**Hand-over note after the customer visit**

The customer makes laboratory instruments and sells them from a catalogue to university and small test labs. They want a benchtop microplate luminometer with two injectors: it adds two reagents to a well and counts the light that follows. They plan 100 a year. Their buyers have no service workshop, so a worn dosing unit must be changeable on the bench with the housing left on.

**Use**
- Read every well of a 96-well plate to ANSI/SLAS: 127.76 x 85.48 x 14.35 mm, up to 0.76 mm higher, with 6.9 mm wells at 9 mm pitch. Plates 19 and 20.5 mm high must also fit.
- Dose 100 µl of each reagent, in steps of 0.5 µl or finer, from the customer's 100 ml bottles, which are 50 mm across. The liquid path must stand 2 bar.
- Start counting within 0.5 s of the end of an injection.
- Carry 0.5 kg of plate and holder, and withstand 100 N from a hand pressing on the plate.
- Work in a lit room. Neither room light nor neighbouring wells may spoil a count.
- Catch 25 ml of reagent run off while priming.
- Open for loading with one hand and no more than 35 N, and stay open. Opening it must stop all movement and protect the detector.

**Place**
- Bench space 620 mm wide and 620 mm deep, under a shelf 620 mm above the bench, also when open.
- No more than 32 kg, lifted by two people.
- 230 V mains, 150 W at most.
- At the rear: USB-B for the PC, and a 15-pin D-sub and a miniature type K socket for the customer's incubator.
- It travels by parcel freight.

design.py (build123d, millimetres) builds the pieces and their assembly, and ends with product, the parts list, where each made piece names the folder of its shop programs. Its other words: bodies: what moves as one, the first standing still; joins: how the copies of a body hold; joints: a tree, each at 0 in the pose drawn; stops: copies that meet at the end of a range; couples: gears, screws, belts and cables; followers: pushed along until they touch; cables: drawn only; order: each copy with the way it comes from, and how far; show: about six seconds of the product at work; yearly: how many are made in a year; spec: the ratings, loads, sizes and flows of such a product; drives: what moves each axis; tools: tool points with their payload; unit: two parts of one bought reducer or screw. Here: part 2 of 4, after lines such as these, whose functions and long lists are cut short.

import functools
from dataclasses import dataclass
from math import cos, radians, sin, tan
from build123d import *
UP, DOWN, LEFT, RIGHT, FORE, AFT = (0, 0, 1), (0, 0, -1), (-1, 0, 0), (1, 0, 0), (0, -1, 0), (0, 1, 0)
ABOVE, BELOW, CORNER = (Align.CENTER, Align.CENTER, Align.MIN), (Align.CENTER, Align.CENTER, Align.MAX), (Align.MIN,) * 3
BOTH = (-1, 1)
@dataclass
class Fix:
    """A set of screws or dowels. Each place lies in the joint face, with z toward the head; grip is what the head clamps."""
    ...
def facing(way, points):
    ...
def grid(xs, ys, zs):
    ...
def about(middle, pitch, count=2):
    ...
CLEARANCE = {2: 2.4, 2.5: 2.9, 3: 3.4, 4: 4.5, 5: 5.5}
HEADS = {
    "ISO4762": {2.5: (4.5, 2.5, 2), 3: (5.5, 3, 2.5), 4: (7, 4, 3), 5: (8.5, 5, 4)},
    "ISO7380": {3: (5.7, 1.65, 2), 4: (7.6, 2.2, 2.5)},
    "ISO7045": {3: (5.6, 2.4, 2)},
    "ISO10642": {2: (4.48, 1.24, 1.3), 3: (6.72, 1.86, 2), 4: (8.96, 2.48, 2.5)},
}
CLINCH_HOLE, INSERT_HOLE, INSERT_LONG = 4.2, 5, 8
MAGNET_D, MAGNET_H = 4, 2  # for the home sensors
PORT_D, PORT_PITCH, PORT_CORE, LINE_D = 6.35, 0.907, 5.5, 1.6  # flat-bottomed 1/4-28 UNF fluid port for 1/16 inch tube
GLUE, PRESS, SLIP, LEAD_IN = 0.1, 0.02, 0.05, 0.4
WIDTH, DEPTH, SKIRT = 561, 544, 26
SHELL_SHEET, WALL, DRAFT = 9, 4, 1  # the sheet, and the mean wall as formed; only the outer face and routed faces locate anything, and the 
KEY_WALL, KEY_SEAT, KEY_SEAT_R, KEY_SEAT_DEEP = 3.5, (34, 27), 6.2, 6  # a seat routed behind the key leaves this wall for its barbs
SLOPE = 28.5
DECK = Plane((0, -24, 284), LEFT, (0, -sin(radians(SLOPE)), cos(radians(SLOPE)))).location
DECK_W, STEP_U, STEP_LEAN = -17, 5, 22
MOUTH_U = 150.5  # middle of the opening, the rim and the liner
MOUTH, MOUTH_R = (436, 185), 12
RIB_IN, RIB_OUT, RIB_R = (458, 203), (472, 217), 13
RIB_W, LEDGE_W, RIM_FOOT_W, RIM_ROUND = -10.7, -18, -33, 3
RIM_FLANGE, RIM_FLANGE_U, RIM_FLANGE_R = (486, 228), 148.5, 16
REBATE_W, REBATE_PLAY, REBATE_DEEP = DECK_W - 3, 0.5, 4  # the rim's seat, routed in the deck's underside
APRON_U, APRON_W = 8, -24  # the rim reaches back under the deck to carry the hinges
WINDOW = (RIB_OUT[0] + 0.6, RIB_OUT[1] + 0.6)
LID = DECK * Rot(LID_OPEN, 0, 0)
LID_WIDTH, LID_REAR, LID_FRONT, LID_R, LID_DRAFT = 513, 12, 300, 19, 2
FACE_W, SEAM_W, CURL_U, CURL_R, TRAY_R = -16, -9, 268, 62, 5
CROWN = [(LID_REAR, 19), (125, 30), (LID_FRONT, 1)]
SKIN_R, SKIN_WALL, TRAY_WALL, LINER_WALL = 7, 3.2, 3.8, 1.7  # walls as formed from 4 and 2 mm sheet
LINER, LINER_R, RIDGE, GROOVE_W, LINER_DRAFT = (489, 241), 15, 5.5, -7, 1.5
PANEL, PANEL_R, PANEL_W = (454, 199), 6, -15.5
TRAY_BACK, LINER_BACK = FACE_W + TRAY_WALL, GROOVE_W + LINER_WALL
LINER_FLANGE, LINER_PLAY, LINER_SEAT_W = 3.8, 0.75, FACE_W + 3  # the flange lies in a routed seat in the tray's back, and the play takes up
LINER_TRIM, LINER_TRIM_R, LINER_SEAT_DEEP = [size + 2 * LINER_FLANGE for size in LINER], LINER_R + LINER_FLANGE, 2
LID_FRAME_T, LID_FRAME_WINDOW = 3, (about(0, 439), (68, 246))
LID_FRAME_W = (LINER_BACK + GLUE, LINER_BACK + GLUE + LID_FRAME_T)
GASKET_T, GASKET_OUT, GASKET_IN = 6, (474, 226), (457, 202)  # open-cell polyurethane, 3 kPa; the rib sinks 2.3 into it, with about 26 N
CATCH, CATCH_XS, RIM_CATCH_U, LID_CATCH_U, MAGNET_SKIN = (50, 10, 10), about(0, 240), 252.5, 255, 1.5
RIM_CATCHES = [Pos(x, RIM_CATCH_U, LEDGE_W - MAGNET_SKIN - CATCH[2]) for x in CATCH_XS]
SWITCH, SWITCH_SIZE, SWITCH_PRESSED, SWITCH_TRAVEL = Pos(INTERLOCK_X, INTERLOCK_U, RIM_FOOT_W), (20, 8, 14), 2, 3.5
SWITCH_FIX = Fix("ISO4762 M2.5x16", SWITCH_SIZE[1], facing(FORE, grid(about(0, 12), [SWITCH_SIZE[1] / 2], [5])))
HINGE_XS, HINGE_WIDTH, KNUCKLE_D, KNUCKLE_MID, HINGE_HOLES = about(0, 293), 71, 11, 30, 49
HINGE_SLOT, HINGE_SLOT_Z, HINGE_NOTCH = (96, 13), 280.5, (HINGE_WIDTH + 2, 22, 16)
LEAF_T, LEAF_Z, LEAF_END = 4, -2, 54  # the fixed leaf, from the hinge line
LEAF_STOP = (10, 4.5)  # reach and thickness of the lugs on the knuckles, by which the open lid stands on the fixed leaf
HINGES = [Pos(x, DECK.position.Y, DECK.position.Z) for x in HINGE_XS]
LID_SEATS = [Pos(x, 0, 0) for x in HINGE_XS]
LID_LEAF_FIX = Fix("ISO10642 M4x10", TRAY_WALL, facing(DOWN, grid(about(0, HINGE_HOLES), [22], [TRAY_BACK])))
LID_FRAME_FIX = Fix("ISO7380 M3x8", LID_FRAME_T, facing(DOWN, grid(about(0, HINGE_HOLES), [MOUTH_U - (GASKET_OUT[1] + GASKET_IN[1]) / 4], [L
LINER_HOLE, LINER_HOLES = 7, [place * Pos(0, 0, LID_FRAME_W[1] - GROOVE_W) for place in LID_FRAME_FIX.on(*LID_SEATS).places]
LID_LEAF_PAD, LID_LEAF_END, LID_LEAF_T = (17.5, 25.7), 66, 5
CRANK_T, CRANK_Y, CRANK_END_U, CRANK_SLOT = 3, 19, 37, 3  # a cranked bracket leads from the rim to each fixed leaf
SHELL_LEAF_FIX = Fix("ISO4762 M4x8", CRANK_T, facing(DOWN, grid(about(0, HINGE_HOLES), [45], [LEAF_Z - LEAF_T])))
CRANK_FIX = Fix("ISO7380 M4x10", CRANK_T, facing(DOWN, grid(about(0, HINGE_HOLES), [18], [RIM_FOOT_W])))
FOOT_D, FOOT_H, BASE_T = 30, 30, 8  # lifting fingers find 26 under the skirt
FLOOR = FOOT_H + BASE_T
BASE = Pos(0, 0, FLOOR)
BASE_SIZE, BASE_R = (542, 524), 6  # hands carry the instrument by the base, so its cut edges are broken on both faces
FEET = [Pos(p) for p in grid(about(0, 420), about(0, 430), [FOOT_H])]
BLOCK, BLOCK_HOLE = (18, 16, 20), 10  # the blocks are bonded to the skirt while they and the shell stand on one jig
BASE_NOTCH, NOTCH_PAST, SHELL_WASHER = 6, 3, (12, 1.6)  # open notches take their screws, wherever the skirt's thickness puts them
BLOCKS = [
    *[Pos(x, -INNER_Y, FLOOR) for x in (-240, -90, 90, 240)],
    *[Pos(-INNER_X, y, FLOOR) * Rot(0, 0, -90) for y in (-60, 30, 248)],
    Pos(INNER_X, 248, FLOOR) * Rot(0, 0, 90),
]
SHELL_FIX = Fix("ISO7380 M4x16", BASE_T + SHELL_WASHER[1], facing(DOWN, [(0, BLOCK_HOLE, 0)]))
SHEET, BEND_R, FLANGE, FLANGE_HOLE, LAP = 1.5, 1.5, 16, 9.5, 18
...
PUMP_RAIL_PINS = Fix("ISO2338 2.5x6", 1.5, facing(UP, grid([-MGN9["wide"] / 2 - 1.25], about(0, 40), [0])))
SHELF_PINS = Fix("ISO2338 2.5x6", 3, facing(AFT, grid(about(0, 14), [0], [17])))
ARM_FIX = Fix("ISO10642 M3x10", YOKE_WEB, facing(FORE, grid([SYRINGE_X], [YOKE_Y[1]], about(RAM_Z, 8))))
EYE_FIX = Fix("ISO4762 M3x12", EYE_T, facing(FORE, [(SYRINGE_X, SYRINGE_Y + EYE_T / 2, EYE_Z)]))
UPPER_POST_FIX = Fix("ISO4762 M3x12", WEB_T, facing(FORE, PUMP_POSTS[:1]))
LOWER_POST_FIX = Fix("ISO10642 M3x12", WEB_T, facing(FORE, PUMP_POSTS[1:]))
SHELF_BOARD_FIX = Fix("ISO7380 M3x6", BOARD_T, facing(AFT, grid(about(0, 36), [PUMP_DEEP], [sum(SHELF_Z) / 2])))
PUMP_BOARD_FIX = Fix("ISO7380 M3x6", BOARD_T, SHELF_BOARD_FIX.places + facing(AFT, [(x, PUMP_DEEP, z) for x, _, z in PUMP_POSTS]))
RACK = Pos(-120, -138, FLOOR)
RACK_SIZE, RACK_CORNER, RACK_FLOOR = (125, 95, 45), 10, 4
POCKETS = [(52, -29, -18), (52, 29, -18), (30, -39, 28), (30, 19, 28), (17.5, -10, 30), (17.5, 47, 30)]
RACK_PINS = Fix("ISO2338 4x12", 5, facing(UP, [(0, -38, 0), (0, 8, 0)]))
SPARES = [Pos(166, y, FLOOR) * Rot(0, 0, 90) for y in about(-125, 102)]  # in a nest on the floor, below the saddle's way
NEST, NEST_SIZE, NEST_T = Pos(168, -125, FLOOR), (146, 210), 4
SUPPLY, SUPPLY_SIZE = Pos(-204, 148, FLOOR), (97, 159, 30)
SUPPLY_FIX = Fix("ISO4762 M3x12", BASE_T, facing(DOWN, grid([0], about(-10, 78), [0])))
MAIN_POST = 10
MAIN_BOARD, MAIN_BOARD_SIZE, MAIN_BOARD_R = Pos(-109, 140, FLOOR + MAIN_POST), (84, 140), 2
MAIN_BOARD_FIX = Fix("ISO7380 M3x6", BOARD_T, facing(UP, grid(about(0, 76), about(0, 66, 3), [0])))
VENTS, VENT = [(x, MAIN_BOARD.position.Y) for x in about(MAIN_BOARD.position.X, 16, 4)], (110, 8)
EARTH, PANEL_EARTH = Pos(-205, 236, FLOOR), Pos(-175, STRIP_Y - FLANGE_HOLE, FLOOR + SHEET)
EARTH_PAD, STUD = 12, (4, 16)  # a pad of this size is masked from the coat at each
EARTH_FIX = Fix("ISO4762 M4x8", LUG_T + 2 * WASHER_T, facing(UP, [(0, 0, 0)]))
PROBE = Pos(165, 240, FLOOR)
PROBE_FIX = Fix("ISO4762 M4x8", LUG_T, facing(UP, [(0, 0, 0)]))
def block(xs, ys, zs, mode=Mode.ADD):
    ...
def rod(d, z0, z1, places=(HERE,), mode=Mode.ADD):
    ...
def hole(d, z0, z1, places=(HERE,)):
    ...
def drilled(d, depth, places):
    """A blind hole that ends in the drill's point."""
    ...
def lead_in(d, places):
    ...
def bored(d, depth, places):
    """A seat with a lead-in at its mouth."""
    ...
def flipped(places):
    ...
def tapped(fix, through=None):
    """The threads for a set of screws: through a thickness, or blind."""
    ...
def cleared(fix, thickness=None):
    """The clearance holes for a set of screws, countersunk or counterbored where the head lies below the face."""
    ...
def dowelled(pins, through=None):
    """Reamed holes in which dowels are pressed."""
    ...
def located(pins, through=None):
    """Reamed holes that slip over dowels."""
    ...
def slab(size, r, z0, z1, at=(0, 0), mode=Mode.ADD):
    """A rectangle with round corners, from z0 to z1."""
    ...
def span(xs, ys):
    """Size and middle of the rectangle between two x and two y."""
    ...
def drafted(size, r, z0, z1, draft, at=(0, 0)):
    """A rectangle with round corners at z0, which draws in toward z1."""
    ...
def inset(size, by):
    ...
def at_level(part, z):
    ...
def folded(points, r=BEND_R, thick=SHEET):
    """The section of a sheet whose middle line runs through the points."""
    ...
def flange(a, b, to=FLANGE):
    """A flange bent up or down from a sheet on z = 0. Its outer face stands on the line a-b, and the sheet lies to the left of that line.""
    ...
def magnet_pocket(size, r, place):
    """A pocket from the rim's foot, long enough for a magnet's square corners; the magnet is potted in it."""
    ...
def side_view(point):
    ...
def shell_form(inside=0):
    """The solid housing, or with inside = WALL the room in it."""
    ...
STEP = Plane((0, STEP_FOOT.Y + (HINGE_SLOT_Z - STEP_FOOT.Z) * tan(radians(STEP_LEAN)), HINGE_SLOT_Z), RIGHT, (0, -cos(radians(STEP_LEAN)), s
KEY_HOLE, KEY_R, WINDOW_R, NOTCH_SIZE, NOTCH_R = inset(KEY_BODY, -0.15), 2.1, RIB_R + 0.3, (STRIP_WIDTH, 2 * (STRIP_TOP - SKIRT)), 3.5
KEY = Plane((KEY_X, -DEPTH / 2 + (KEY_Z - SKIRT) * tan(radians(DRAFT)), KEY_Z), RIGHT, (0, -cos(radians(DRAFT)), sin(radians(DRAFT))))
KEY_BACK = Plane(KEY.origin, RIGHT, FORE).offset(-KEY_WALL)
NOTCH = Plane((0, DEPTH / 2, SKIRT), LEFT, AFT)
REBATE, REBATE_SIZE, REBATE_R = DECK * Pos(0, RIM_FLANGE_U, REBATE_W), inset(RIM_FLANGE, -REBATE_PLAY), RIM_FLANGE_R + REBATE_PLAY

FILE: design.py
def make_shell():
    with BuildPart() as shell:
        add(shell_form())
        add(shell_form(WALL), mode=Mode.SUBTRACT)
        with BuildSketch(Plane(DECK * Pos(0, MOUTH_U, DECK_W))):
            RectangleRounded(*WINDOW, WINDOW_R)
        extrude(amount=WALL + 1, both=True, mode=Mode.SUBTRACT)
        with BuildSketch(Plane(REBATE)):
            RectangleRounded(*REBATE_SIZE, REBATE_R)
        extrude(amount=-REBATE_DEEP, mode=Mode.SUBTRACT)
        with BuildSketch(STEP), Locations(*[(x, 0) for x in HINGE_XS]):
            SlotOverall(*HINGE_SLOT)
        extrude(amount=WALL + 1, both=True, mode=Mode.SUBTRACT)
        with BuildSketch(Plane(KEY.origin, RIGHT, FORE)):
            RectangleRounded(*KEY_HOLE, KEY_R)
        extrude(amount=WALL + 1, both=True, mode=Mode.SUBTRACT)
        with BuildSketch(KEY_BACK):
            RectangleRounded(*KEY_SEAT, KEY_SEAT_R)
        extrude(amount=-KEY_SEAT_DEEP, mode=Mode.SUBTRACT)
        with BuildSketch(NOTCH):
            RectangleRounded(*NOTCH_SIZE, NOTCH_R)
        extrude(amount=WALL + 3, both=True, mode=Mode.SUBTRACT)
    return shell.part


def make_rim():
    """The stepped rim round the opening, bonded into the deck from below. It carries all that sets the lid's seal: rib, hinges, magnets and switch."""
    with BuildPart() as rim:
        slab(RIB_OUT, RIB_R, RIM_FOOT_W, RIB_W, (0, MOUTH_U))
        slab(RIB_IN, RIB_R - 6, LEDGE_W, RIB_W, (0, MOUTH_U), Mode.SUBTRACT)
        slab(MOUTH, MOUTH_R, RIM_FOOT_W, LEDGE_W, (0, MOUTH_U), Mode.SUBTRACT)
        fillet(at_level(rim, RIB_W), RIM_ROUND)
        fillet(rim.faces().filter_by(Plane.XY).sort_by_distance((0, MOUTH_U, LEDGE_W))[0].inner_wires()[0].edges(), RIM_ROUND)
        slab(RIM_FLANGE, RIM_FLANGE_R, RIM_FOOT_W, REBATE_W - GLUE, (0, RIM_FLANGE_U))
        slab(r=RIM_FLANGE_R, z0=RIM_FOOT_W, z1=APRON_W, **span(about(0, RIM_FLANGE[0]), (APRON_U, MOUTH_U)))
        slab(MOUTH, MOUTH_R, RIM_FOOT_W, LEDGE_W, (0, MOUTH_U), Mode.SUBTRACT)
        for place in RIM_CATCHES:
            magnet_pocket(CATCH, 2.2, place)
        hole(INSERT_HOLE, RIM_FOOT_W - APRON_W, 0, CRANK_FIX.on(*LID_SEATS).places)
        tapped(SWITCH_FIX.on(SWITCH))
    return rim.part


def make_shell_block():
    """Its bonded face leans as the skirt does."""
    wide, deep, high = BLOCK
    with BuildPart() as part:
        with BuildSketch(Plane.YZ):
            Polygon((-high * tan(radians(DRAFT)), 0), (deep, 0), (deep, high), (0, high), align=None)
        extrude(amount=wide / 2, both=True)
        drilled(INSERT_HOLE, INSERT_LONG + 1.5, SHELL_FIX.places)
    return part.part


def make_hinge_bracket():
    """Its slots let the lid be set square on the rib before the fixed leaf is tightened."""
    deck = HINGES[0].inverse() * DECK * Pos(-HINGE_XS[0], 0, 0)
    top = LEAF_Z - LEAF_T - CRANK_T / 2
    end = side_view((deck * Pos(0, CRANK_END_U, RIM_FOOT_W - CRANK_T / 2)).position)
    knee = (CRANK_Y, end.Y + (CRANK_Y - end.X) * tan(radians(SLOPE)))
    with BuildPart() as bracket:
        extrude(Plane.YZ * folded([(LEAF_END + 2, top), (CRANK_Y, top), knee, end], CRANK_T, CRANK_T), HINGE_WIDTH / 2, both=True)
        with BuildSketch(Plane.XY.offset(top)), Locations(*[tuple(place.position)[:2] for place in SHELL_LEAF_FIX.places]):
            SlotCenterToCenter(CRANK_SLOT, CLEARANCE[4], rotation=90)
        extrude(amount=CRANK_T, both=True, mode=Mode.SUBTRACT)
        cleared(CRANK_FIX.on(deck))
    return bracket.part


# ---- Lid, in the deck's frame as if shut

LID_SIZE, LID_MIDDLE = span(about(0, LID_WIDTH), (LID_REAR, LID_FRONT)).values()


def lid_plan(inside, toward):
    """The lid's outline, drafted away from the seam."""
    past = 1 if toward > 0 else -1
    grow = tan(radians(LID_DRAFT))
    return drafted(inset(LID_SIZE, inside - grow), LID_R - inside + grow, SEAM_W - past, SEAM_W + toward, LID_DRAFT, LID_MIDDLE)


@functools.cache
def skin_form(inside=0):
    with BuildPart(mode=Mode.PRIVATE) as form:
        crown = Edge.make_three_point_arc(*CROWN)
        with BuildSketch(Plane.YZ):
            with BuildLine():
                top = CenterArc(crown.arc_center, crown.radius - inside, 60, 60)
                Line(top @ 0, top @ 1)
            make_face()
        extrude(amount=LID_WIDTH, both=True)
        add(lid_plan(inside, 50), mode=Mode.INTERSECT)
        fillet(form.faces().sort_by(Axis.Z)[-1].edges(), SKIN_R - inside)
        if not inside:
            split(bisect_by=Plane.XY.offset(SEAM_W + GLUE))
    return form.part


def make_lid_skin():
    with BuildPart() as skin:
        add(skin_form())
        add(skin_form(SKIN_WALL), mode=Mode.SUBTRACT)
        for x in HINGE_XS:
            block(about(x, HINGE_NOTCH[0]), about(LID_REAR, HINGE_NOTCH[1]), (SEAM_W, SEAM_W + HINGE_NOTCH[2]), Mode.SUBTRACT)
    return skin.part


@functools.cache
def tray_form(inside=0):
    with BuildPart(mode=Mode.PRIVATE) as form:
        with BuildSketch(Plane.YZ):
            with BuildLine():
                face = Line((0, FACE_W + inside), (CURL_U, FACE_W + inside))
                curl = JernArc(face @ 1, face % 1, CURL_R + inside, -36)
                Polyline(curl @ 1, ((curl @ 1).X, 0), (0, 0), face @ 0)
            make_face()
        extrude(amount=LID_WIDTH, both=True)
        add(lid_plan(inside, -30), mode=Mode.INTERSECT)
        underside = [f for f in form.faces() if f.normal_at().Z < -0.5]
        fillet([e for f in underside for e in f.edges() if abs(e.center().Y - CURL_U) > 0.01], TRAY_R - inside)
        if not inside:
            split(bisect_by=Plane.XY.offset(SEAM_W), keep=Keep.BOTTOM)
    return form.part


def make_lid_tray():
    """The lid's red inner face, which curls over the shell's nose."""
    with BuildPart() as tray:
        add(tray_form())
        add(tray_form(TRAY_WALL), mode=Mode.SUBTRACT)
        slab(inset(LINER, -LINER_PLAY), LINER_R + LINER_PLAY, FACE_W - 2, SEAM_W, (0, MOUTH_U), Mode.SUBTRACT)
        slab(inset(LINER_TRIM, -LINER_PLAY), LINER_TRIM_R + LINER_PLAY, LINER_SEAT_W, LINER_SEAT_W + LINER_SEAT_DEEP, (0, MOUTH_U), Mode.SUBTRACT)
        cleared(LID_LEAF_FIX.on(*LID_SEATS))
    return tray.part


@functools.cache
def liner_form(inside=0):
    """A flange that is wider than it is trimmed to, a ridge, a groove for the shell's rib, and a raised panel."""
    at, seat, top = (0, MOUTH_U), LINER_SEAT_W + GLUE + inside, LINER_BACK + 1
    with BuildPart(mode=Mode.PRIVATE) as form:
        slab(inset(LINER, -LINER_FLANGE - 6), LINER_R, seat, top, at)
        add(drafted(inset(LINER, inside), LINER_R - inside, seat, FACE_W + inside, LINER_DRAFT, at))
        fillet(at_level(form, seat).filter_by(lambda e: abs(e.center().X) < LINER[0] / 2 + 1 and abs(e.center().Y - MOUTH_U) < LINER[1] / 2 + 1), 0.3 + inside)
        add(drafted(inset(LINER, RIDGE - inside), LINER_R - RIDGE + inside, FACE_W - 1, GROOVE_W + inside, LINER_DRAFT, at), mode=Mode.SUBTRACT)
        add(drafted(inset(PANEL, inside), PANEL_R - inside, top, PANEL_W + inside, LINER_DRAFT, at))
        fillet(at_level(form, FACE_W + inside), 2.2 - inside)
        fillet(at_level(form, PANEL_W + inside), 3 - inside)
        fillet(at_level(form, GROOVE_W + inside), 0.8 + inside)
    return form.part


def make_liner():
    with BuildPart() as liner:
        add(liner_form())
        add(liner_form(LINER_WALL), mode=Mode.SUBTRACT)
        slab(LINER_TRIM, LINER_TRIM_R, FACE_W - 1, 0, (0, MOUTH_U), Mode.INTERSECT)
        hole(LINER_HOLE, -LINER_WALL, 0, LINER_HOLES)
    return liner.part


def make_lid_frame():
    """Bonded on the back of the liner's groove with an elastic glue. It takes the hinges' torque off the plastic, and locates the lid's magnets."""
    with BuildPart() as frame:
        slab(LINER, LINER_R, *LID_FRAME_W, (0, MOUTH_U))
        slab(r=LINER_R, z0=LID_FRAME_W[0], z1=LID_FRAME_W[1], mode=Mode.SUBTRACT, **span(*LID_FRAME_WINDOW))
        for x in CATCH_XS:
            slab((CATCH[0] + 2, CATCH[1] + 0.6), 0.8, *LID_FRAME_W, (x, LID_CATCH_U), Mode.SUBTRACT)
        cleared(LID_FRAME_FIX.on(*LID_SEATS))
    return frame.part


def make_gasket():
    with BuildPart() as gasket:
        slab(GASKET_OUT, 8, GROOVE_W - GASKET_T, GROOVE_W, (0, MOUTH_U))
        slab(GASKET_IN, PANEL_R + 1.5, GROOVE_W - GASKET_T, GROOVE_W, (0, MOUTH_U), Mode.SUBTRACT)
    return gasket.part


def make_fixed_leaf():
    with BuildPart() as leaf:
        rod(KNUCKLE_D, -KNUCKLE_MID / 2, KNUCKLE_MID / 2, facing(RIGHT, [(0, 0, 0)]))
        rod(5, -HINGE_WIDTH / 2, HINGE_WIDTH / 2, facing(RIGHT, [(0, 0, 0)]))
        block(about(0, KNUCKLE_MID), (0, 12), (LEAF_Z - LEAF_T, LEAF_Z))
        block(about(0, HINGE_WIDTH - 6), (KNUCKLE_D / 2 + 2, LEAF_END), (LEAF_Z - LEAF_T, LEAF_Z))
        tapped(SHELL_LEAF_FIX, through=LEAF_T)
    return leaf.part


def make_lid_leaf():
    """Its pad lies on the tray and its blade on the lid's frame, so that two rows of screws take the torque. Its lugs are the lid's open stop."""
    blade = (LID_FRAME_W[1], LID_FRAME_W[1] + LID_LEAF_T)
    with BuildPart() as leaf:
        for side in BOTH:
            xs = sorted((side * (KNUCKLE_MID / 2 + 0.2), side * HINGE_WIDTH / 2))
            rod(KNUCKLE_D, *xs, facing(RIGHT, [(0, 0, 0)]))
            block(xs, (0, 24), (-KNUCKLE_D / 2, 0))
            with Locations(LID.inverse() * Pos(DECK.position)):
                block((-xs[1], -xs[0]), (0, LEAF_STOP[0]), (LEAF_Z, LEAF_Z + LEAF_STOP[1]))
        block(about(0, HINGE_WIDTH), LID_LEAF_PAD, (TRAY_BACK, blade[0]))
        block(about(0, HINGE_WIDTH), (LID_LEAF_PAD[0], LID_LEAF_END), blade)
        hole(5.05, -HINGE_WIDTH, HINGE_WIDTH, facing(RIGHT, [(0, 0, 0)]))
        tapped(LID_LEAF_FIX)
        tapped(LID_FRAME_FIX, through=LID_LEAF_T)
    return leaf.part


# ---- Base and chamber


def make_base():
    with BuildPart() as base:
        slab(BASE_SIZE, BASE_R, -BASE_T, 0)
        with BuildSketch():
            with Locations(*[BASE.inverse() * place * Pos(0, NOTCH_PAST, 0) for place in BLOCKS]):
                SlotCenterToCenter(2 * BLOCK_HOLE, BASE_NOTCH, rotation=90)
            with Locations(*VENTS):
                SlotOverall(*VENT, rotation=90)
        extrude(amount=-BASE_T, mode=Mode.SUBTRACT)
        chamfer(at_level(base, 0) + at_level(base, -BASE_T), LEAD_IN)
        hole(6, 0, BASE_T, [BASE.inverse() * foot for foot in FEET])
        for fix in (WALL_FIX, PANEL_FIX, STRIP_FIX, COVER_FIX, X_RAIL_FIX.on(X_RAIL), X_MOUNT_FIX.on(X_MOUNT), BRACKET_FIX.on(X_BRACKET), SENSOR_FIX.on(X_SENSOR),
                    CLAMP_FIX.on(CLAMPS[0]), EARTH_FIX.on(EARTH), PROBE_FIX.on(PROBE), MAIN_BOARD_FIX.on(MAIN_BOARD * Pos(0, 0, -MAIN_POST))):
            tapped(fix.within(BASE), through=BASE_T)
        hole(LOCK_THREAD[0], -BASE_T, 0, [BASE.inverse() * LOCK_PARKED])
        for fix in (POST_FIX.on(*POSTS), X_STOP_FIX.on(*X_STOPS), SUPPLY_FIX.on(SUPPLY)):
            cleared(fix.within(BASE))
        for pins in (X_RAIL_PINS.on(X_RAIL), RACK_PINS.on(RACK), WALL_PINS, PANEL_PINS):
            dowelled(pins.within(BASE), through=BASE_T)
        located(POST_PINS.on(*POSTS).within(BASE), through=BASE_T)
    return base.part


def band(frame, points):
    """A strip that is folded along a line in plan, and reaches from tape to tape."""
    extrude(Plane(frame.inverse() * Pos(0, 0, FLOOR + TAPE_GAP)) * folded(points), EAVES - 2 * TAPE_GAP, dir=AFT)


def under_ridge(below):
    """Where slope and roof meet, so far below the hood."""
    return RIDGE_Y + below * tan(radians(SLOPE / 2)), CEILING - below


def make_front_band():
    """The left, front and right wall in one; the side walls follow the hood's slope, and rise to it through the bends."""
    low, (ridge, high) = under_hood(FRONT_Y - SHEET) - TAPE_GAP / cos(radians(SLOPE)), under_ridge(TAPE_GAP)
    full = (FRONT_Y - SHEET + 10, low + 10 * tan(radians(SLOPE)))
    with BuildPart() as walls:
        band(FRONT_BAND, PLAN[:4])
        with BuildSketch(Plane(FRONT_BAND.inverse() * Plane.YZ.location)):
            Polygon((LIP_Y, low), (FRONT_Y, low), full, (ridge, high), (LIP_Y, high), align=None)
        extrude(amount=WIDTH, both=True, mode=Mode.SUBTRACT)
    return walls.part


def make_rear_band():
    """The back wall, the partition and the bulkhead behind the pumps, with a lap at each end."""
    right, left = RIGHT_X - MID, LEFT_X + MID
    with BuildPart() as walls:
        band(REAR_BAND, [(right, BACK_Y - LAP), (right, BACK_Y + MID), *PLAN[4:], (left, BULKHEAD_Y + MID), (left, BULKHEAD_Y - LAP)])
        hole(GROMMET_HOLE, -SHEET, 0, [REAR_BAND.inverse() * place for place in WALL_GROMMETS + BULKHEAD_GROMMETS])
    return walls.part


def make_cleat():
    """Its hole takes a clinch nut, a dowel, or a screw with play."""
    wide, foot, leg = CLEAT
    with BuildPart() as cleat:
        extrude(Plane.YZ * folded([(CLEAT_HOLE - foot, MID), (CLEAT_HOLE - MID, MID), (CLEAT_HOLE - MID, leg)], CLEAT_R), wide / 2, both=True)
        hole(CLINCH_HOLE, 0, SHEET)
    return cleat.part


def tape_ring(high):
    """The tape's way along the walls' edges."""
    with BuildSketch(mode=Mode.PRIVATE) as ring:
        plan = Polygon(*PLAN, align=None, mode=Mode.PRIVATE)
        offset(plan, TAPE / 2, kind=Kind.INTERSECTION, mode=Mode.ADD)
        offset(plan, -TAPE / 2, kind=Kind.INTERSECTION, mode=Mode.SUBTRACT)
    extrude(ring.sketch_local, high, dir=UP)


def make_floor_tape():
    """It also keeps spills inside the chamber, away from the supply."""
    with BuildPart() as tape:
        tape_ring(TAPE)
    return tape.part


def make_hood_tape():
    with BuildPart() as tape:
        tape_ring(ROOF)
        with BuildSketch(Plane.YZ):
            Polygon((LIP_Y, under_hood(LIP_Y) - TAPE / cos(radians(SLOPE))), under_ridge(TAPE), (HOOD_END, CEILING - TAPE),
                    (HOOD_END, CEILING), under_ridge(0), (LIP_Y, under_hood(LIP_Y)), align=None)
        extrude(amount=WIDTH, both=True, mode=Mode.INTERSECT)
    return tape.part


def make_pump_panel():
    """It stands inside the dark box. Its foot points forward, and its return flange screens the pumps' drives from the stage."""
    right, left = -PANEL_X[1], -PANEL_X[0]
    with BuildPart() as panel:
        block((right + BEND, left), (BEND, EAVES - BEND), (0, SHEET))
        flange((right + BEND + 2, 0), (left, 0), -PANEL_FOOT)
        flange((left, EAVES), (right + BEND + 2, EAVES))
        flange((right, EAVES - BEND - 2), (right, BEND + 2), PANEL_RETURN)
        for pump in PUMPS:
            x, y, _ = (PUMP_PANEL.inverse() * pump).position
            for (xs, zs), r in ((PUMP_WINDOW, 2.5), (MOTOR_WAY, 1), (LEAD_WAY, 2)):
                slab(r=r, z0=0, z1=SHEET, mode=Mode.SUBTRACT, **span([x - side for side in xs[::-1]], [y + z for z in zs]))
        cleared(PANEL_FIX.within(PUMP_PANEL))
        hole(PANEL_PINS.d + 0.2, 0, SHEET, PANEL_PINS.within(PUMP_PANEL).places)
        hole(CLINCH_HOLE, -SHEET, 0, [PUMP_PANEL.inverse() * place for place in PANEL_NUTS + PUMP_FIX.on(*PUMPS).places])
    return panel.part


HOOD = Pos(0, 0, ROOF)


def make_hood():
    """The chamber's top: a lip that stiffens its front edge, the slope with the opening, and the roof."""
    ridge = RIDGE_Y - MID * tan(radians(SLOPE / 2))
    knee = under_hood(LIP_Y) + MID / cos(radians(SLOPE)) - ROOF
    with BuildPart() as hood:
        section = folded([(LIP_Y, LIP_Z - ROOF), (LIP_Y, knee), (ridge, -MID), (HOOD_END, -MID)])
        extrude(Plane.YZ.offset(HOOD_X[0]) * section, HOOD_X[1] - HOOD_X[0], dir=RIGHT)
        block((HOOD_X[0], HOOD_STEP[0]), (HOOD_STEP[1], HOOD_END), (-SHEET, 0), Mode.SUBTRACT)
        with BuildSketch(Plane(HOOD.inverse() * DECK * Pos(0, MOUTH_U, HOOD_W))):
            RectangleRounded(*SEAL_IN, MOUTH_R + 2)
        extrude(amount=-SHEET, mode=Mode.SUBTRACT)
        hole(CLEARANCE[4], 0, SHEET, HOOD_FIX.within(HOOD).places)  # a size larger, for the play of bends and welds
    return hood.part


def make_seal():
    """Sponge between the hood and the shell's rim, squeezed by a third."""
    with BuildPart() as seal:
        slab(SEAL_OUT, RIB_R, 0, SEAL_T)
        slab(SEAL_IN, MOUTH_R + 2, 0, SEAL_T, mode=Mode.SUBTRACT)
    return seal.part


def make_cover():
    """The central cover, open to the right so that the saddle runs under it."""
    mid, bend, floor, (front, rear) = COVER_T / 2, 2 * COVER_T, FLOOR - COVER.position.Z, COVER_Y
    with BuildPart() as cover:
        side = folded([(-COVER_FOOT, floor + mid), (mid, floor + mid), (mid, -mid), (COVER_WIDTH, -mid)], COVER_T, COVER_T)
        extrude(Plane.XZ.offset(-rear) * side, rear - front - bend, dir=FORE)
        for ys in ((front, COVER_FOOT_Y[0]), (COVER_FOOT_Y[1], rear)):
            block((-COVER_FOOT, COVER_T), ys, (floor, floor + bend), Mode.SUBTRACT)
        nose = folded([(front - COVER_FOOT, floor + mid), (front + mid, floor + mid), (front + mid, -mid), (front + bend + 1, -mid)], COVER_T, COVER_T)
        extrude(Plane.YZ.offset(bend + 2) * nose, COVER_WIDTH - bend - 2, dir=RIGHT)
        drip = (COVER.inverse() * DRIP).position
        slab(inset(DRIP_SIZE, -0.3), 5.3, -COVER_T, 0, (drip.X, drip.Y), Mode.SUBTRACT)
        cleared(COVER_FIX.within(COVER))
        hole(LOCK_CLINCH, -COVER_T, 0, [COVER.inverse() * LOCK_NUT])
    return cover.part


def make_drip_tray():
    """It catches what the nozzles give while the lines are primed, and holds 30 mL."""
    wide, long = inset(DRIP_SIZE, DRIP_WALL)
    hollow = dict(r=4.5, z0=DRIP_FLOOR - DRIP_DEEP, z1=DRIP_TOP, mode=Mode.SUBTRACT)
    with BuildPart() as tray:
        slab(DRIP_SIZE, 5, -DRIP_DEEP, 0)
        slab(inset(DRIP_SIZE, -DRIP_LIP), 5, 0, DRIP_TOP)
        slab(**hollow, **span(about(0, wide), (DRIP_WELL + DRIP_WALL - long / 2, long / 2)))
        for xs in ((-wide / 2, -DRIP_FIN / 2), (DRIP_FIN / 2, wide / 2)):
            slab(**hollow, **span(xs, (-long / 2, DRIP_WELL - long / 2)))
    return tray.part

def make_rear_panel():
    with BuildPart() as panel:
        block(about(0, STRIP_SIZE[0]), (BEND, STRIP_SIZE[1]), (0, SHEET))
        flange((-STRIP_SIZE[0] / 2 + 16, 0), (STRIP_SIZE[0] / 2 - 16, 0))
        cleared(STRIP_FIX.within(STRIP))
        hole(STUD[0], -SHEET, 0, [STRIP.inverse() * PANEL_EARTH])
        for size, r, at in ((inset(PROBE_BODY, -0.1), 0.5, PROBE_AT), (USB_HOLE, 0.5, USB_AT), (DSUB_HOLE, 1.5, DSUB_AT), (INLET_HOLE, 2.5, INLET_AT)):
            slab(size, r, 0, SHEET, at, Mode.SUBTRACT)
        hole(PORT_HOLE, 0, SHEET, [Pos(at) for at in PORTS_AT])
        cleared(USB_FIX.on(Pos(USB_AT)))
        cleared(INLET_FIX.on(Pos(INLET_AT)))
        with BuildSketch(), Locations(DSUB_AT):
            SlotCenterToCenter(DSUB_PITCH, DSUB_SLOT)
        extrude(amount=SHEET, mode=Mode.SUBTRACT)
    return panel.part


# ---- Stage


def magnet_seat(place):
    drilled(MAGNET_D + GLUE, MAGNET_H, flipped([place]))


def make_x_carriage():
    """It joins the X blocks, carries the saddle, and reaches back to the belt."""
    tongue = (X_ARM_END - X_TONGUE[0], X_ARM_END)
    with BuildPart() as carriage:
        with BuildSketch() as plan:
            with Locations((X_PLATE[0][0], X_PLATE[1][0])):
                Rectangle(*span(*X_PLATE)["size"], align=Align.MIN)
            with Locations((X_ARM[0], 0)):
                Rectangle(X_ARM[1] - X_ARM[0], X_ARM_END, align=Align.MIN)
            fillet(plan.vertices().filter_by(lambda v: v.Y < tongue[0]), 5.5)
        extrude(amount=X_PLATE_T)
        block(X_ARM, tongue, (-X_TONGUE[1], 0))
        cleared(BLOCK_FIX.on(*X_BLOCKS).within(X_CARRIAGE), X_PLATE_T)
        tapped(SADDLE_FIX.on(SADDLE).within(X_CARRIAGE), through=X_PLATE_T)
        dowelled(SADDLE_PINS.on(SADDLE).within(X_CARRIAGE), through=X_PLATE_T)
        tapped(JAW_FIX.on(X_JAW).within(X_CARRIAGE))
        magnet_seat(X_MAGNET)
    return carriage.part


def make_x_mount():
    """A bridge on which the X motor stands with its shaft down."""
    wide, long, high = X_MOUNT_SIZE
    motor = X_MOUNT.inverse() * X_MOTOR
    with BuildPart() as mount:
        slab((wide, long), 3, 0, high)
        block(about(0, wide), about(0, long - 2 * X_MOUNT_LEG), (0, high - X_MOUNT_T), Mode.SUBTRACT)
        bored(PILOT_D + SLIP, X_MOUNT_T, flipped([motor]))
        cleared(X_MOTOR_FIX.on(motor))
        cleared(X_MOUNT_FIX)
    return mount.part


def make_x_stop():
    """It holds a buffer in the way of the X carriage's arm."""
    wide, high = X_STOP_SIZE
    with BuildPart() as stop:
        Box(STOP_T, wide, high, align=ABOVE)
        hole(4, -STOP_T, 0, X_STOP_SEATS[:1])
        tapped(X_STOP_FIX)
    return stop.part


def make_idler_bracket():
    """Its slots let the idler be drawn out to tension the belt."""
    with BuildPart() as bracket:
        slab(r=3, z0=0, z1=BRACKET_T, **span((-BRACKET_SLOTS[1] - 8, 7), (-6, BRACKET_SIDE + 4.8)))
        with BuildSketch(), Locations(*BRACKET_FIX.places):
            SlotCenterToCenter(4, CLEARANCE[3])
        extrude(amount=BRACKET_T, mode=Mode.SUBTRACT)
        tapped(IDLER_FIX, through=BRACKET_T)
    return bracket.part


def make_belt_jaw():
    """Its grooves take eleven of the belt's teeth, and two screws nip the backing."""
    edge = -BELT_WIDTH / 2 - 0.5
    with BuildPart() as jaw:
        block(about(0, JAW[0]), (edge, edge + JAW[1]), (0, JAW[2]))
        block(about(0, JAW[0]), (edge, -edge), (0, BELT_T - JAW_NIP), Mode.SUBTRACT)
        with BuildSketch(Plane.XY.offset(BELT_T - JAW_NIP)), Locations(*[(x, edge) for x in JAW_GROOVES]):
            SlotOverall(2 * (GROOVE_END - edge), TOOTH[0], rotation=90)
        extrude(amount=TOOTH[1], mode=Mode.SUBTRACT)
        cleared(JAW_FIX)
    return jaw.part


def make_saddle():
    with BuildPart() as saddle:
        slab(r=2, z0=-SADDLE_T, z1=0, **span(SADDLE_X, SADDLE_Y))
        for fix in (Y_RAIL_FIX, SENSOR_FIX.on(Y_SENSOR).within(SADDLE)):
            tapped(fix, through=SADDLE_T)
        cleared(Y_STOP_FIX.on(*Y_STOPS).within(SADDLE))
        dowelled(Y_RAIL_PINS, through=SADDLE_T)
        cleared(SADDLE_FIX, SADDLE_T)
        located(SADDLE_PINS, through=SADDLE_T)
        tapped(Y_PLATE_FIX.on(Y_MOTOR).within(SADDLE))
        tapped(Y_BRACKET_FIX.on(Y_BRACKET_FOOT).within(SADDLE))
    return saddle.part


def make_y_stop():
    """It holds a buffer in the way of the Y slide, and one end of the shroud."""
    ys = about(0, STOP_T)
    with BuildPart() as stop:
        block(Y_STOP_X, ys, (0, SHROUD_Z))
        block((Y_STOP_HEAD[0], Y_STOP_X[1]), ys, (0, Y_STOP_HEAD[1]))
        hole(4, -STOP_T, 0, Y_STOP_SEATS[:1])
        tapped(Y_STOP_FIX)
        tapped(SHROUD_FIX)
    return stop.part


def make_y_motor_plate():
    side, tail = NEMA17[0], Y_PLATE_FIX.places[-1].position.X + 7
    with BuildPart() as plate:
        with BuildSketch() as outline:
            Rectangle(side, side)
            with Locations((0, -BRACKET_SIDE)):
                Rectangle(tail, 14, align=(Align.MIN, Align.CENTER))
            fillet(outline.vertices(), 1.5)
        extrude(amount=BRACKET_T)
        hole(PILOT_D + 0.3, 0, BRACKET_T)
        cleared(Y_MOTOR_FIX)
        cleared(Y_PLATE_FIX)
    return plate.part


RISER_H = CARRIER.position.Z - CARRIER_T - SLIDE.position.Z


def make_y_slide():
    """It joins the Y blocks; a wing takes the belt, and a riser at the right carries the carrier over the central cover."""
    ys = about(0, SLIDE_LONG)
    with BuildPart() as slide:
        with BuildSketch() as plan:
            with Locations((SLIDE_X[0], ys[0])):
                Rectangle(SLIDE_X[1] - SLIDE_X[0], SLIDE_LONG, align=Align.MIN)
            with Locations((WING_X, WING_Y)):
                Rectangle(-WING_X, JAW[0] + 4, align=(Align.MIN, Align.CENTER))
            fillet(plan.vertices().filter_by(lambda v: v.X == SLIDE_X[0]), 6.5)
        extrude(amount=SLIDE_T)
        block((SLIDE_X[1] - RISER_T, SLIDE_X[1]), ys, (0, RISER_H))
        cleared(BLOCK_FIX.on(*Y_BLOCKS).within(SLIDE), SLIDE_T)
        tapped(JAW_FIX.on(Y_JAW).within(SLIDE), through=SLIDE_T)
        tapped(CARRIER_FIX.on(CARRIER).within(SLIDE))
        dowelled(CARRIER_PINS.on(CARRIER).within(SLIDE))
        magnet_seat(Y_MAGNET)
    return slide.part


def make_shroud():
    """It keeps spills off the Y rail and belt."""
    mid = SHROUD_Z + SHEET / 2
    with BuildPart() as shroud:
        section = folded([(SHROUD_X[0] + SHEET / 2, SHROUD_Z + SHEET - SHROUD_SKIRT), (SHROUD_X[0] + SHEET / 2, mid), (SHROUD_X[1], mid)])
        extrude(Plane.XZ.offset(-SADDLE_Y[1]) * section, SADDLE_Y[1] - SADDLE_Y[0], dir=FORE)
        block((SHROUD_NOTCH[0], SHROUD_X[1]), SHROUD_NOTCH[1], about(mid, SHEET), Mode.SUBTRACT)
        cleared(SHROUD_FIX.on(*Y_STOPS).within(SADDLE))
        hole(CLINCH_HOLE, -SHEET, 0, CLAMP_FIX.on(CLAMPS[1]).within(SADDLE).places)
    return shroud.part


def pocket_outline():
    """The carrier's pocket, with the adapter's play at the sides and in front."""
    size, at = span(about(0, 2 * ADAPTER_X[1] + ADAPTER_PLAY), (ADAPTER_Y[0] - ADAPTER_PLAY, ADAPTER_Y[1])).values()
    with BuildSketch(mode=Mode.PRIVATE) as outline:
        with Locations(at):
            Rectangle(*size)
        for end, radius in zip((0, -1), ADAPTER_CORNERS):
            fillet(outline.vertices().group_by(Axis.Y)[end], radius)
    return outline.sketch_local


def make_carrier():
    with BuildPart() as carrier:
        slab(r=2, z0=-CARRIER_T, z1=0, **span(CARRIER_X, CARRIER_Y))
        chamfer(at_level(carrier, 0), LEAD_IN)
        extrude(pocket_outline(), ADAPTER_DEEP, dir=DOWN, mode=Mode.SUBTRACT)
        top = carrier.faces().sort_by(Axis.Z)[-1]
        chamfer(top.inner_wires()[0].edges(), FUNNEL * tan(radians(FUNNEL_ANGLE)), FUNNEL, reference=top)
        slab(PUSH_OUT, 10, -CARRIER_T, 0, mode=Mode.SUBTRACT)
        slab(r=7, z0=-CARRIER_T, z1=-CARRIER_WEB, mode=Mode.SUBTRACT, **span((CARRIER_X[0] + 6, CARRIER_X[1] - 6), CARRIER_RELIEF_Y))
        cleared(CARRIER_FIX, CARRIER_T)
        located(CARRIER_PINS)
        tapped(TAB_FIX.on(*TABS))
        tapped(YOKE_FIX.on(PIVOT))
        dowelled(YOKE_PINS.on(PIVOT))
        bored(LOCK_SHOULDER[0] + 0.2, CARRIER_T, [LOCK])
        hole(4, 0, ADAPTER_Y[0] - CARRIER_Y[0], DETENTS)
    return carrier.part


RELIEF_D, RELIEFS = 3, [Pos(side * (SEAT_HALF[0] - 0.8), 0.8 - SEAT_HALF[1], 0) for side in BOTH]
SEAT, SEAT_R = span(about(0, 2 * SEAT_HALF[0]), (-SEAT_HALF[1], ADAPTER_Y[1] + 6)), 2


def make_adapter(plate_height=PLATE_HEIGHTS[0]):
    """Its floor brings the top of a plate of this height to the reading level."""
    seat = ADAPTER_DEEP + PLATE_TOP - plate_height
    top = seat + ADAPTER_RIM
    with BuildPart() as adapter:
        block(ADAPTER_X, ADAPTER_Y, (0, top))
        for end, size in zip((0, -1), ADAPTER_CORNERS):
            chamfer(adapter.edges().filter_by(Axis.Z).group_by(Axis.Y)[end], size)
        block(about(0, 2 * SEAT_HALF[0]), (-SEAT_HALF[1], ADAPTER_Y[1]), (seat, top), Mode.SUBTRACT)
        block(ADAPTER_X, (ADAPTER_Y[1] - ADAPTER_CORNERS[1], ADAPTER_Y[1]), (seat, top), Mode.SUBTRACT)
        block(ADAPTER_X, about(0, ADAPTER_NOTCH), (seat + 2, top), Mode.SUBTRACT)
        chamfer(at_level(adapter, top), LEAD_IN)
        add(drafted(SEAT["size"], SEAT_R, top - FUNNEL, top, -FUNNEL_ANGLE, SEAT["at"]), mode=Mode.SUBTRACT)
        hole(RELIEF_D, seat, top, RELIEFS)
    return adapter.part


def make_nest():
    """It keeps the two spare adapters out of the stage's way when the instrument is carried."""
    size, at = span(ADAPTER_X, ADAPTER_Y).values()
    with BuildPart() as nest:
        slab(NEST_SIZE, 4, 0, NEST_T)
        with BuildSketch(), Locations(*[NEST.inverse() * spare * Pos(at) for spare in SPARES]):
            RectangleRounded(*inset(size, -0.5), 2)
        extrude(amount=NEST_T, mode=Mode.SUBTRACT)
    return nest.part


def make_tab():
    """It reaches over the adapter's finger notch, and is loosened and turned aside to change adapters."""
    with BuildPart() as tab:
        slab(TAB, 1, 0, SHEET, (-CARRIER_X[0] - TAB_OUT - TAB[0] / 2, 0))
        cleared(TAB_FIX)
    return tab.part


WELLS = [Pos(x, y, 0) for x in about(0, WELL_PITCH, 8) for y in about(0, WELL_PITCH, 12)]


def make_mask():
    """It lies on a 96-well plate and keeps the light of one well from the next; for other plates it comes off with its yoke."""
    mid, front, heel = PLATE_TOP + SHEET / 2, ADAPTER_Y[0] - SHEET, PIVOT.position.Y + MASK_HEEL
    step = SHEET / 2 + 0.5
    with BuildPart() as mask:
        slab((MASK[0], MASK[1] + 2), 2, PLATE_TOP, PLATE_TOP + SHEET, (0, 3.5))
        block(about(0, MASK_TONGUE), (0, heel), (PLATE_TOP, PLATE_TOP + SHEET))
        grip = folded([(front + 12, mid), (front, mid), (front, step), (front - MASK_GRIP[1], step)], MASK_BEND_R)
        extrude(Plane.YZ * grip, MASK_GRIP[0] / 2, both=True)
        hole(MASK_HOLE, PLATE_TOP, PLATE_TOP + SHEET, WELLS)
        cleared(MASK_FIX.on(PIVOT))
    return mask.part


def make_mask_bar():
    """An upright slot in each end takes a pivot; the right one is longer, for the flats of the damper's shaft."""
    down, up = MASK_FLOAT
    with BuildPart() as bar:
        rod(BAR_D, *about(0, BAR_LONG), facing(RIGHT, [(0, 0, 0)]))
        block(about(0, BAR_LONG), about(0, BAR_D), (0, MASK_RISE))
        tapped(MASK_FIX)
        for x, more in zip(about(0, BAR_LONG), (0, DAMPER_SLOT)):
            with BuildSketch(Plane.YZ.offset(x)), Locations((0, (down - up) / 2)):
                SlotCenterToCenter(down + up + 2 * more, PIN_D + SLIP, rotation=90)
            extrude(amount=SLOT_DEEP, both=True, mode=Mode.SUBTRACT)
    return bar.part


def make_mask_yoke():
    """A fork that holds the mask's pin and its damper. Two dowels in the carrier find its place again when it has been off."""
    foot = -PIVOT.position.Z
    with BuildPart() as yoke:
        block(FORK_X, FORK_Y, (foot, 0))
        block(FORK_X, (FORK_Y[0], FORK_HEAD), (0, FORK_HEAD))
        slab(r=2.2, z0=foot, z1=FORK_HEAD, mode=Mode.SUBTRACT, **span(about(0, FORK_GAP), (-FORK_BACK, FORK_BACK)))
        cleared(YOKE_FIX)
        located(YOKE_PINS, through=-foot)
        bored(PIN_D - PRESS, -FORK_X[0], flipped([MASK_PIN]))
        drilled(DAMPER_D - 2 * PRESS, DAMPER_LONG + 0.5, flipped([DAMPER]))
        lead_in(DAMPER_D - 2 * PRESS, flipped([DAMPER]))
        hole(DAMPER_SHAFT + SLIP, 0, FORK_X[1], [DAMPER])
    return yoke.part


# ---- Detector and bridge

ALONG_TUBE = facing(AFT, [(0, 0, 0)])
TUBE_CAP = Plane((0, HEAD_Y[1], 0), z_dir=AFT).location
NEEDLE_HOLE, PORT_RUNOUT = 1.8, 2


def make_post():
    with BuildPart() as post:
        block(about(0, POST_T), about(0, BEAM_SIZE[1]), (0, POST_H))
        for fix in (POST_FIX, BEAM_FIX):
            tapped(fix)
        for pins in (POST_PINS, BEAM_PINS):
            dowelled(pins)
    return post.part


def make_beam():
    long, wide, high = BEAM_SIZE
    with BuildPart() as beam:
        block(about(0, long), about(0, wide), (0, high))
        cleared(BEAM_FIX.on(*POSTS).within(BEAM), high)
        located(BEAM_PINS.on(*POSTS).within(BEAM))
        cleared(HOUSING_FIX.on(HEAD).within(BEAM), SHIM_T + high)
        located(HOUSING_PINS.on(HEAD * Pos(0, 0, SHIM_T)).within(BEAM))
    return beam.part


def make_shim():
    """Between housing and beam, it sets the snout's height over the mask."""
    with BuildPart() as shim:
        slab(SHIM, 2, HOUSING_Z[1], HOUSING_Z[1] + SHIM_T, (0, SHIM_Y))
        hole(CLEARANCE[HOUSING_FIX.d], 0, SHIM_T, HOUSING_FIX.places)
        hole(CLEARANCE[HOUSING_PINS.d], 0, SHIM_T, HOUSING_PINS.places)
    return shim.part


def make_housing():
    """The photomultiplier lies in its bore, and the detector's board in the bay behind."""
    bay = span(about(0, 2 * BAY_HALF), BAY_Y)
    with BuildPart() as housing:
        block(about(0, 2 * HOUSING_HALF), (HEAD_Y[1], HOUSING_END), HOUSING_Z)
        slab(r=5.5, z0=BAY_LEDGE[1], z1=HOUSING_Z[1], mode=Mode.SUBTRACT, **bay)
        slab((2 * BAY_HALF, bay["size"][1] - 2 * BAY_LEDGE[0]), 5.5, BAY_FLOOR, BAY_LEDGE[1], bay["at"], Mode.SUBTRACT)
        bored(BORE_D, CAP_T + PMT_LONG + 2 * RING_FITTED, flipped([TUBE_CAP]))
        hole(BASE_HOLE, HEAD_Y[1], BAY_Y[0], ALONG_TUBE)
        for fix in (HEAD_FIX, HOUSING_FIX, BAY_LID_FIX):
            tapped(fix)
        tapped(DETECTOR_BOARD_FIX.on(DETECTOR_BOARD), through=BAY_LEDGE[1] - HOUSING_Z[0])
        dowelled(HEAD_PINS)
        dowelled(HOUSING_PINS)
    return housing.part


def make_bay_lid():
    with BuildPart() as lid:
        slab(r=2, z0=HOUSING_Z[1], z1=HOUSING_Z[1] + SHEET, **span(about(0, 2 * HOUSING_HALF), (BAY_Y[0] - 10, HOUSING_END)))
        cleared(BAY_LID_FIX)
        hole(GROMMET_HOLE, -SHEET, 0, [BAY_GROMMET])
    return lid.part


def make_tube_cap():
    """It closes the bore round the light guide, and presses the front ring."""
    with BuildPart() as cap:
        rod(BORE_D - SLIP, 0, CAP_T)
        chamfer(cap.edges().filter_by(GeomType.CIRCLE), LEAD_IN)
        rod(RING[0], CAP_T, CAP_T + RING_SEAT)
        hole(GUIDE_WAY, 0, CAP_T + RING_SEAT)
        tapped(CAP_FIX.within(TUBE_CAP))
    return cap.part


def make_tube_ring():
    return make_round((RING[1], 0, RING_T), bore=RING[0])


def make_injector_block():
    """The light guide lies in a slot of its body, which aperture and cap close. Its nose holds the nozzles, each square to its side of the gable."""
    port, slope = (NOZZLES[1] * Pos(0, 0, PORT_DEEP)).position, tan(radians(NOZZLE_SPREAD))
    ridge = port.Z + port.X * slope
    eaves = ridge - NOSE_HALF * slope
    with BuildPart() as head:
        block(about(0, 2 * HEAD_HALF), HEAD_Y, HEAD_Z)
        with BuildSketch(Plane.XZ.offset(-HEAD_Y[0])):
            Polygon((-NOSE_HALF, NOSE_FOOT), (NOSE_HALF, NOSE_FOOT), (NOSE_HALF, eaves), (0, ridge), (-NOSE_HALF, eaves), align=None)
        extrude(amount=HEAD_Y[0] - NOSE_FRONT)
        with BuildSketch(Plane.XY.offset(HEAD_Z[0])), Locations((0, HEAD_Y[1] / 2)):
            SlotCenterToCenter(HEAD_Y[1], GUIDE_WAY, rotation=90)
        extrude(amount=GUIDE_WAY / 2 - HEAD_Z[0], mode=Mode.SUBTRACT)
        hole(PORT_D, PORT_RUNOUT, PORT_DEEP + 1, NOZZLES)
        hole(PORT_CORE, 0, PORT_RUNOUT, NOZZLES)
        hole(NEEDLE_HOLE, -NEEDLE, 0, NOZZLES)
        cleared(HEAD_FIX)
        cleared(CAP_FIX)
        located(HEAD_PINS)
        tapped(APERTURE_FIX)
    return head.part


def make_aperture():
    """Its snout holds the light guide over one well. The snout's chamfer presses down a mask that stands proud, and doesn't catch on it."""
    top = HEAD_Z[0]
    with BuildPart() as plate:
        slab(r=2, z0=top - APERTURE_T, z1=top, **span(about(0, 2 * HEAD_HALF), HEAD_Y))
        rod(SNOUT_D, SNOUT_Z, top - APERTURE_T)
        chamfer(at_level(plate, SNOUT_Z), SNOUT_LEAD)
        hole(APERTURE_D, SNOUT_Z, top)
        cleared(APERTURE_FIX)
    return plate.part


# ---- Syringe pump


def make_pump_frame():
    with BuildPart() as frame:
        block(about(0, PUMP_WIDTH), (-WEB_T - PUMP_RIB[1], 0), PUMP_Z)
        block(about(0, PUMP_WIDTH - 2 * PUMP_RIB[0]), (-WEB_T - PUMP_RIB[1], -WEB_T), PUMP_Z, Mode.SUBTRACT)
        size, at = span(about(SYRINGE_X, RAM_SLOT), (RAM_Z - RAM_H / 2 - STROKE - RAM_OVERRUN, RAM_Z + RAM_H / 2 + RAM_STOP)).values()
        with BuildSketch(Plane.XZ), Locations(at):
            RectangleRounded(*size, 1.6)
        extrude(amount=WEB_T, mode=Mode.SUBTRACT)
        bored(PILOT_D + SLIP, 2.2, flipped([VALVE_MOTOR]))
        hole(VALVE_PILOT[0] + SLIP, 0, WEB_T, [VALVE_MOTOR])  # bored with the motor's seat, so that valve and shaft are in line
        for pins in (VALVE_PIN.on(VALVE), PUMP_RAIL_PINS.on(PUMP_RAIL)):
            dowelled(pins, through=WEB_T)
        dowelled(SHELF_PINS)
        for fix in (VALVE_MOTOR_FIX.on(VALVE_MOTOR), SHELF_FIX, UPPER_POST_FIX, LOWER_POST_FIX, PUMP_FIX):
            cleared(fix)
        for fix in (VALVE_FIX.on(VALVE), PUMP_RAIL_FIX.on(PUMP_RAIL), SENSOR_FIX.on(PUMP_SENSOR)):
            tapped(fix, through=WEB_T)
    return frame.part


def make_pump_shelf():
    """The lead screw's motor hangs from it, and its rear edge carries the board."""
    xs = about(0, 2 * SHELF_HALF)
    rail_side = PUMP_RAIL.position.X - MGN9["block"][0] / 2 - 1
    with BuildPart() as shelf:
        block(xs, (0, PUMP_DEEP), SHELF_Z)
        block(xs, (0, SHELF_LIP[0]), (SHELF_LIP[1], SHELF_Z[0]))
        slab(r=2.5, z0=SHELF_Z[0], z1=SHELF_Z[1], mode=Mode.SUBTRACT, **span((rail_side, 40), (-10, MGN9["block"][2] + 1)))
        slab((28, 8), 2.5, *SHELF_Z, (0, PUMP_DEEP + 1), Mode.SUBTRACT)  # room for the board's leads
        bored(PILOT_D + SLIP, SHELF_Z[1] - SHELF_Z[0], flipped([LEAD_MOTOR]))
        cleared(LEAD_MOTOR_FIX.on(LEAD_MOTOR), SHELF_Z[1] - SHELF_Z[0])
        tapped(SHELF_FIX, through=SHELF_LIP[0])
        located(SHELF_PINS)
        tapped(SHELF_BOARD_FIX)
    return shelf.part


def make_pump_ram():
    """It sits on the guide block, holds the lead nut, and reaches through the frame to the plunger arm."""
    zs = about(RAM_Z, RAM_H)
    with BuildPart() as ram:
        block(RAM_X, (MGN9["block"][2], RAM_END), zs)
        block(about(SYRINGE_X, TONGUE), (YOKE_Y[1], MGN9["block"][2]), zs)
        fillet(ram.edges().filter_by(Axis.Z).sort_by_distance((SYRINGE_X + TONGUE / 2, MGN9["block"][2], RAM_Z))[0], 2.2)
        bored(NUT_D + 0.2, RAM_H, [LEAD_NUT])
        tapped(NUT_FIX.on(LEAD_NUT))
        cleared(RAM_FIX.on(PUMP_BLOCK))
        tapped(ARM_FIX)
        magnet_seat(PUMP_MAGNET)
    return ram.part


def make_plunger_arm():
    """The black U that straddles the syringe and holds the plunger's eye."""
    front, back = YOKE_Y
    with BuildPart() as arm:
        block(about(0, 2 * YOKE_HALF), YOKE_Y, YOKE_Z)
        with BuildSketch(Plane.XZ.offset(YOKE_WEB - back)), Locations((SYRINGE_X, EYE_Z + 6)):
            RectangleRounded(YOKE_SLOT, 60, 4.5, align=(Align.CENTER, Align.MIN))
        extrude(amount=back - front, mode=Mode.SUBTRACT)
        block(about(SYRINGE_X, 10), (front, SYRINGE_Y + EYE_T / 2), (YOKE_Z[0], EYE_Z + 8), Mode.SUBTRACT)
        cleared(ARM_FIX)
        tapped(EYE_FIX, through=12)
    return arm.part


def make_rack():
    long, wide, high = RACK_SIZE
    with BuildPart() as rack:
        Box(long, wide, high, align=ABOVE)
        chamfer(rack.edges().filter_by(Axis.Z), RACK_CORNER)
        for d, x, y in POCKETS:
            bored(d, high - RACK_FLOOR, [Pos(x, y, high)])
        drilled(RACK_PINS.d + 0.3, RACK_PINS.grip + 1, flipped(RACK_PINS.places))
        lead_in(RACK_PINS.d + 0.3, flipped(RACK_PINS.places))
    return rack.part

# ---- Boards, bare

PUMP_BOARD_HOLES = PUMP_BOARD_FIX.within(PUMP_BOARD)


def bare_board(size, r, fix):
    with BuildPart() as board:
        slab(size, r, 0, BOARD_T)
        hole(3.2, 0, BOARD_T, fix.places)
    return board.part


def make_main_board():
    return bare_board(MAIN_BOARD_SIZE, MAIN_BOARD_R, MAIN_BOARD_FIX)


def make_pump_board():
    return bare_board(PUMP_BOARD_SIZE, PUMP_BOARD_R, PUMP_BOARD_HOLES)


def make_detector_board():
    return bare_board(DETECTOR_BOARD_SIZE, DETECTOR_BOARD_R, DETECTOR_BOARD_FIX)


# ---- Bought parts


def socket_head(key, top, depth):
    with BuildSketch(mode=Mode.PRIVATE) as hexagon:
        RegularPolygon(key / 2, 6, major_radius=False)
    extrude(Plane.XY.offset(top) * hexagon.sketch_local, depth, dir=DOWN, mode=Mode.SUBTRACT)


def hexagon_bar(across, z0, z1):
    with BuildSketch(mode=Mode.PRIVATE) as hexagon:
        RegularPolygon(across / 2, 6, major_radius=False)
    extrude(Plane.XY.offset(z0) * hexagon.sketch_local, z1 - z0, dir=UP)


@functools.cache
def make_screw(standard):
    fix = Fix(standard, 0, [])
    d, high, key = HEADS[fix.kind][fix.d]
    with BuildPart() as screw:
        if fix.kind == "ISO10642":
            Cone(fix.d / 2, d / 2, high, align=BELOW)
        else:
            rod(d, 0, high)
            fillet(at_level(screw, high), high * (0.1 if fix.kind == "ISO4762" else 0.8))
        rod(fix.d, -fix.length, 0)
        if fix.kind == "ISO7045":
            for long, wide in ((fix.d, 0.8), (0.8, fix.d)):
                block(about(0, long), about(0, wide), (high * 0.4, high), Mode.SUBTRACT)
        else:
            socket_head(key, 0 if fix.kind == "ISO10642" else high, high * 0.55)
    return screw.part


@functools.cache
def make_dowel(standard):
    pin = Fix(standard, 0, [])
    with BuildPart() as dowel:
        rod(pin.d, 0, pin.length)
        chamfer(dowel.edges().filter_by(GeomType.CIRCLE), pin.d / 10)
    return dowel.part


def make_round(*steps, bore=0):
    """A plain round part from (diameter, z0, z1) steps."""
    with BuildPart() as part:
        for step in steps:
            rod(*step)
        if bore:
            hole(bore, min(s[1] for s in steps), max(s[2] for s in steps))
    return part.part


def make_nut(d, across, high):
    with BuildPart() as nut:
        hexagon_bar(across, 0, high)
        hole(d, 0, high)
    return nut.part


def make_set_screw():
    with BuildPart() as screw:
        rod(3, -4, 0)
        socket_head(1.5, 0, 1.5)
    return screw.part


def make_spacer(length, stud=True):
    """An M3 hexagon spacer with a stud at its foot, or tapped at both ends."""
    with BuildPart() as spacer:
        hexagon_bar(5.5, 0, length)
        hole(3, length - 7, length)
        rod(3, -6, 0) if stud else hole(3, 0, 8)
    return spacer.part


def make_rail(guide, length):
    with BuildPart() as rail:
        block(about(0, guide["wide"]), about(0, length), (0, guide["high"]))
        for side in BOTH:
            block(about(side * guide["wide"] / 2, 1.6), about(0, length), about(guide["high"] - 2.2, 1.8), Mode.SUBTRACT)
        cleared(rail_holes(guide, length), guide["high"])
    return rail.part


def make_guide_block(guide):
    wide, long, high = guide["block"]
    with BuildPart() as part:
        block(about(0, wide), about(0, long - 12), (guide["gap"], high))
        block(about(0, wide - 0.6), about(0, long), (guide["gap"], high - 0.4))
        block(about(0, guide["wide"] + 0.1), about(0, long), (0, guide["high"] + 0.3), Mode.SUBTRACT)
        for side in BOTH:
            block(about(side * guide["wide"] / 2, 1.5), about(0, long), about(guide["high"] - 2.2, 1.7))
        hole(3, -guide["thread"], 0, block_holes(guide))
    return part.part


def make_stator(frame, length, encoder=0):
    """A stepper's body behind its face at z = 0."""
    side, holes = frame
    with BuildPart() as motor:
        Box(side, side, length, align=BELOW)
        chamfer(motor.edges().filter_by(Axis.Z), side / 12)
        with BuildPart(mode=Mode.SUBTRACT), Locations((0, 0, -length / 2)):
            Box(side, side, length * 0.5)
            with Locations(Rot(0, 0, 45)):
                Box(side * 1.2, side * 1.2, length * 0.5, mode=Mode.SUBTRACT)
        rod(PILOT_D, 0, 2)
        if encoder:
            rod(side - 7, -length - encoder, -length)
        hole(3, -4.8, 0, facing(UP, grid(about(0, holes), about(0, holes), [0])))
        hole(SHAFT_D + 0.1, 3 - length, 2)
        hole(side * 0.55 + 0.4, 6 - length, -6)
    return motor.part


def make_rotor(frame, length, shaft, flat=True):
    with BuildPart() as rotor:
        rod(SHAFT_D, 3.1 - length, shaft)
        rod(frame[0] * 0.55, 6.05 - length, -6.05)
        if flat:
            block((SHAFT_FLAT, SHAFT_D), about(0, SHAFT_D), (3, shaft), Mode.SUBTRACT)
    return rotor.part


PULLEY_SCREW = Plane((SHAFT_FLAT + 4, 0, 8), z_dir=RIGHT).location


def toothed_barrel():
    with BuildSketch(mode=Mode.PRIVATE) as teeth:
        Circle(PULLEY_D / 2)
        with PolarLocations(PULLEY_D / 2 - 0.15, TEETH):
            Circle(0.6, mode=Mode.SUBTRACT)
    extrude(teeth.sketch_local, BELT_WIDTH / 2 + 0.5, both=True)


def make_pulley():
    """Its origin is the middle of the belt."""
    edge = BELT_WIDTH / 2 + 0.5
    with BuildPart() as pulley:
        toothed_barrel()
        rod(16, -BELT_LINE, -edge)
        rod(16, edge, PULLEY_LONG - BELT_LINE)
        hole(SHAFT_D, -BELT_LINE, PULLEY_LONG)
        hole(3, -4, 4, [PULLEY_SCREW])
    return pulley.part


def make_idler():
    with BuildPart() as idler:
        toothed_barrel()
        for side in BOTH:
            rod(17, side * 3.5, side * (IDLER_LONG / 2 - 0.25))
        hole(5.3, -5, 5)
        hole(7.1, -3.05, 3.05)
    return idler.part


def make_belt(centres):
    """A closed GT2 belt. Its teeth, which lie in the grooves of pulley, idler and jaw, are left out"""
    with BuildPart() as belt:
        with BuildSketch(), Locations((centres / 2, 0)):
            SlotCenterToCenter(centres, 2 * BELT_BACK)
            SlotCenterToCenter(centres, PULLEY_D, mode=Mode.SUBTRACT)
        extrude(amount=BELT_WIDTH / 2, both=True)
    return belt.part
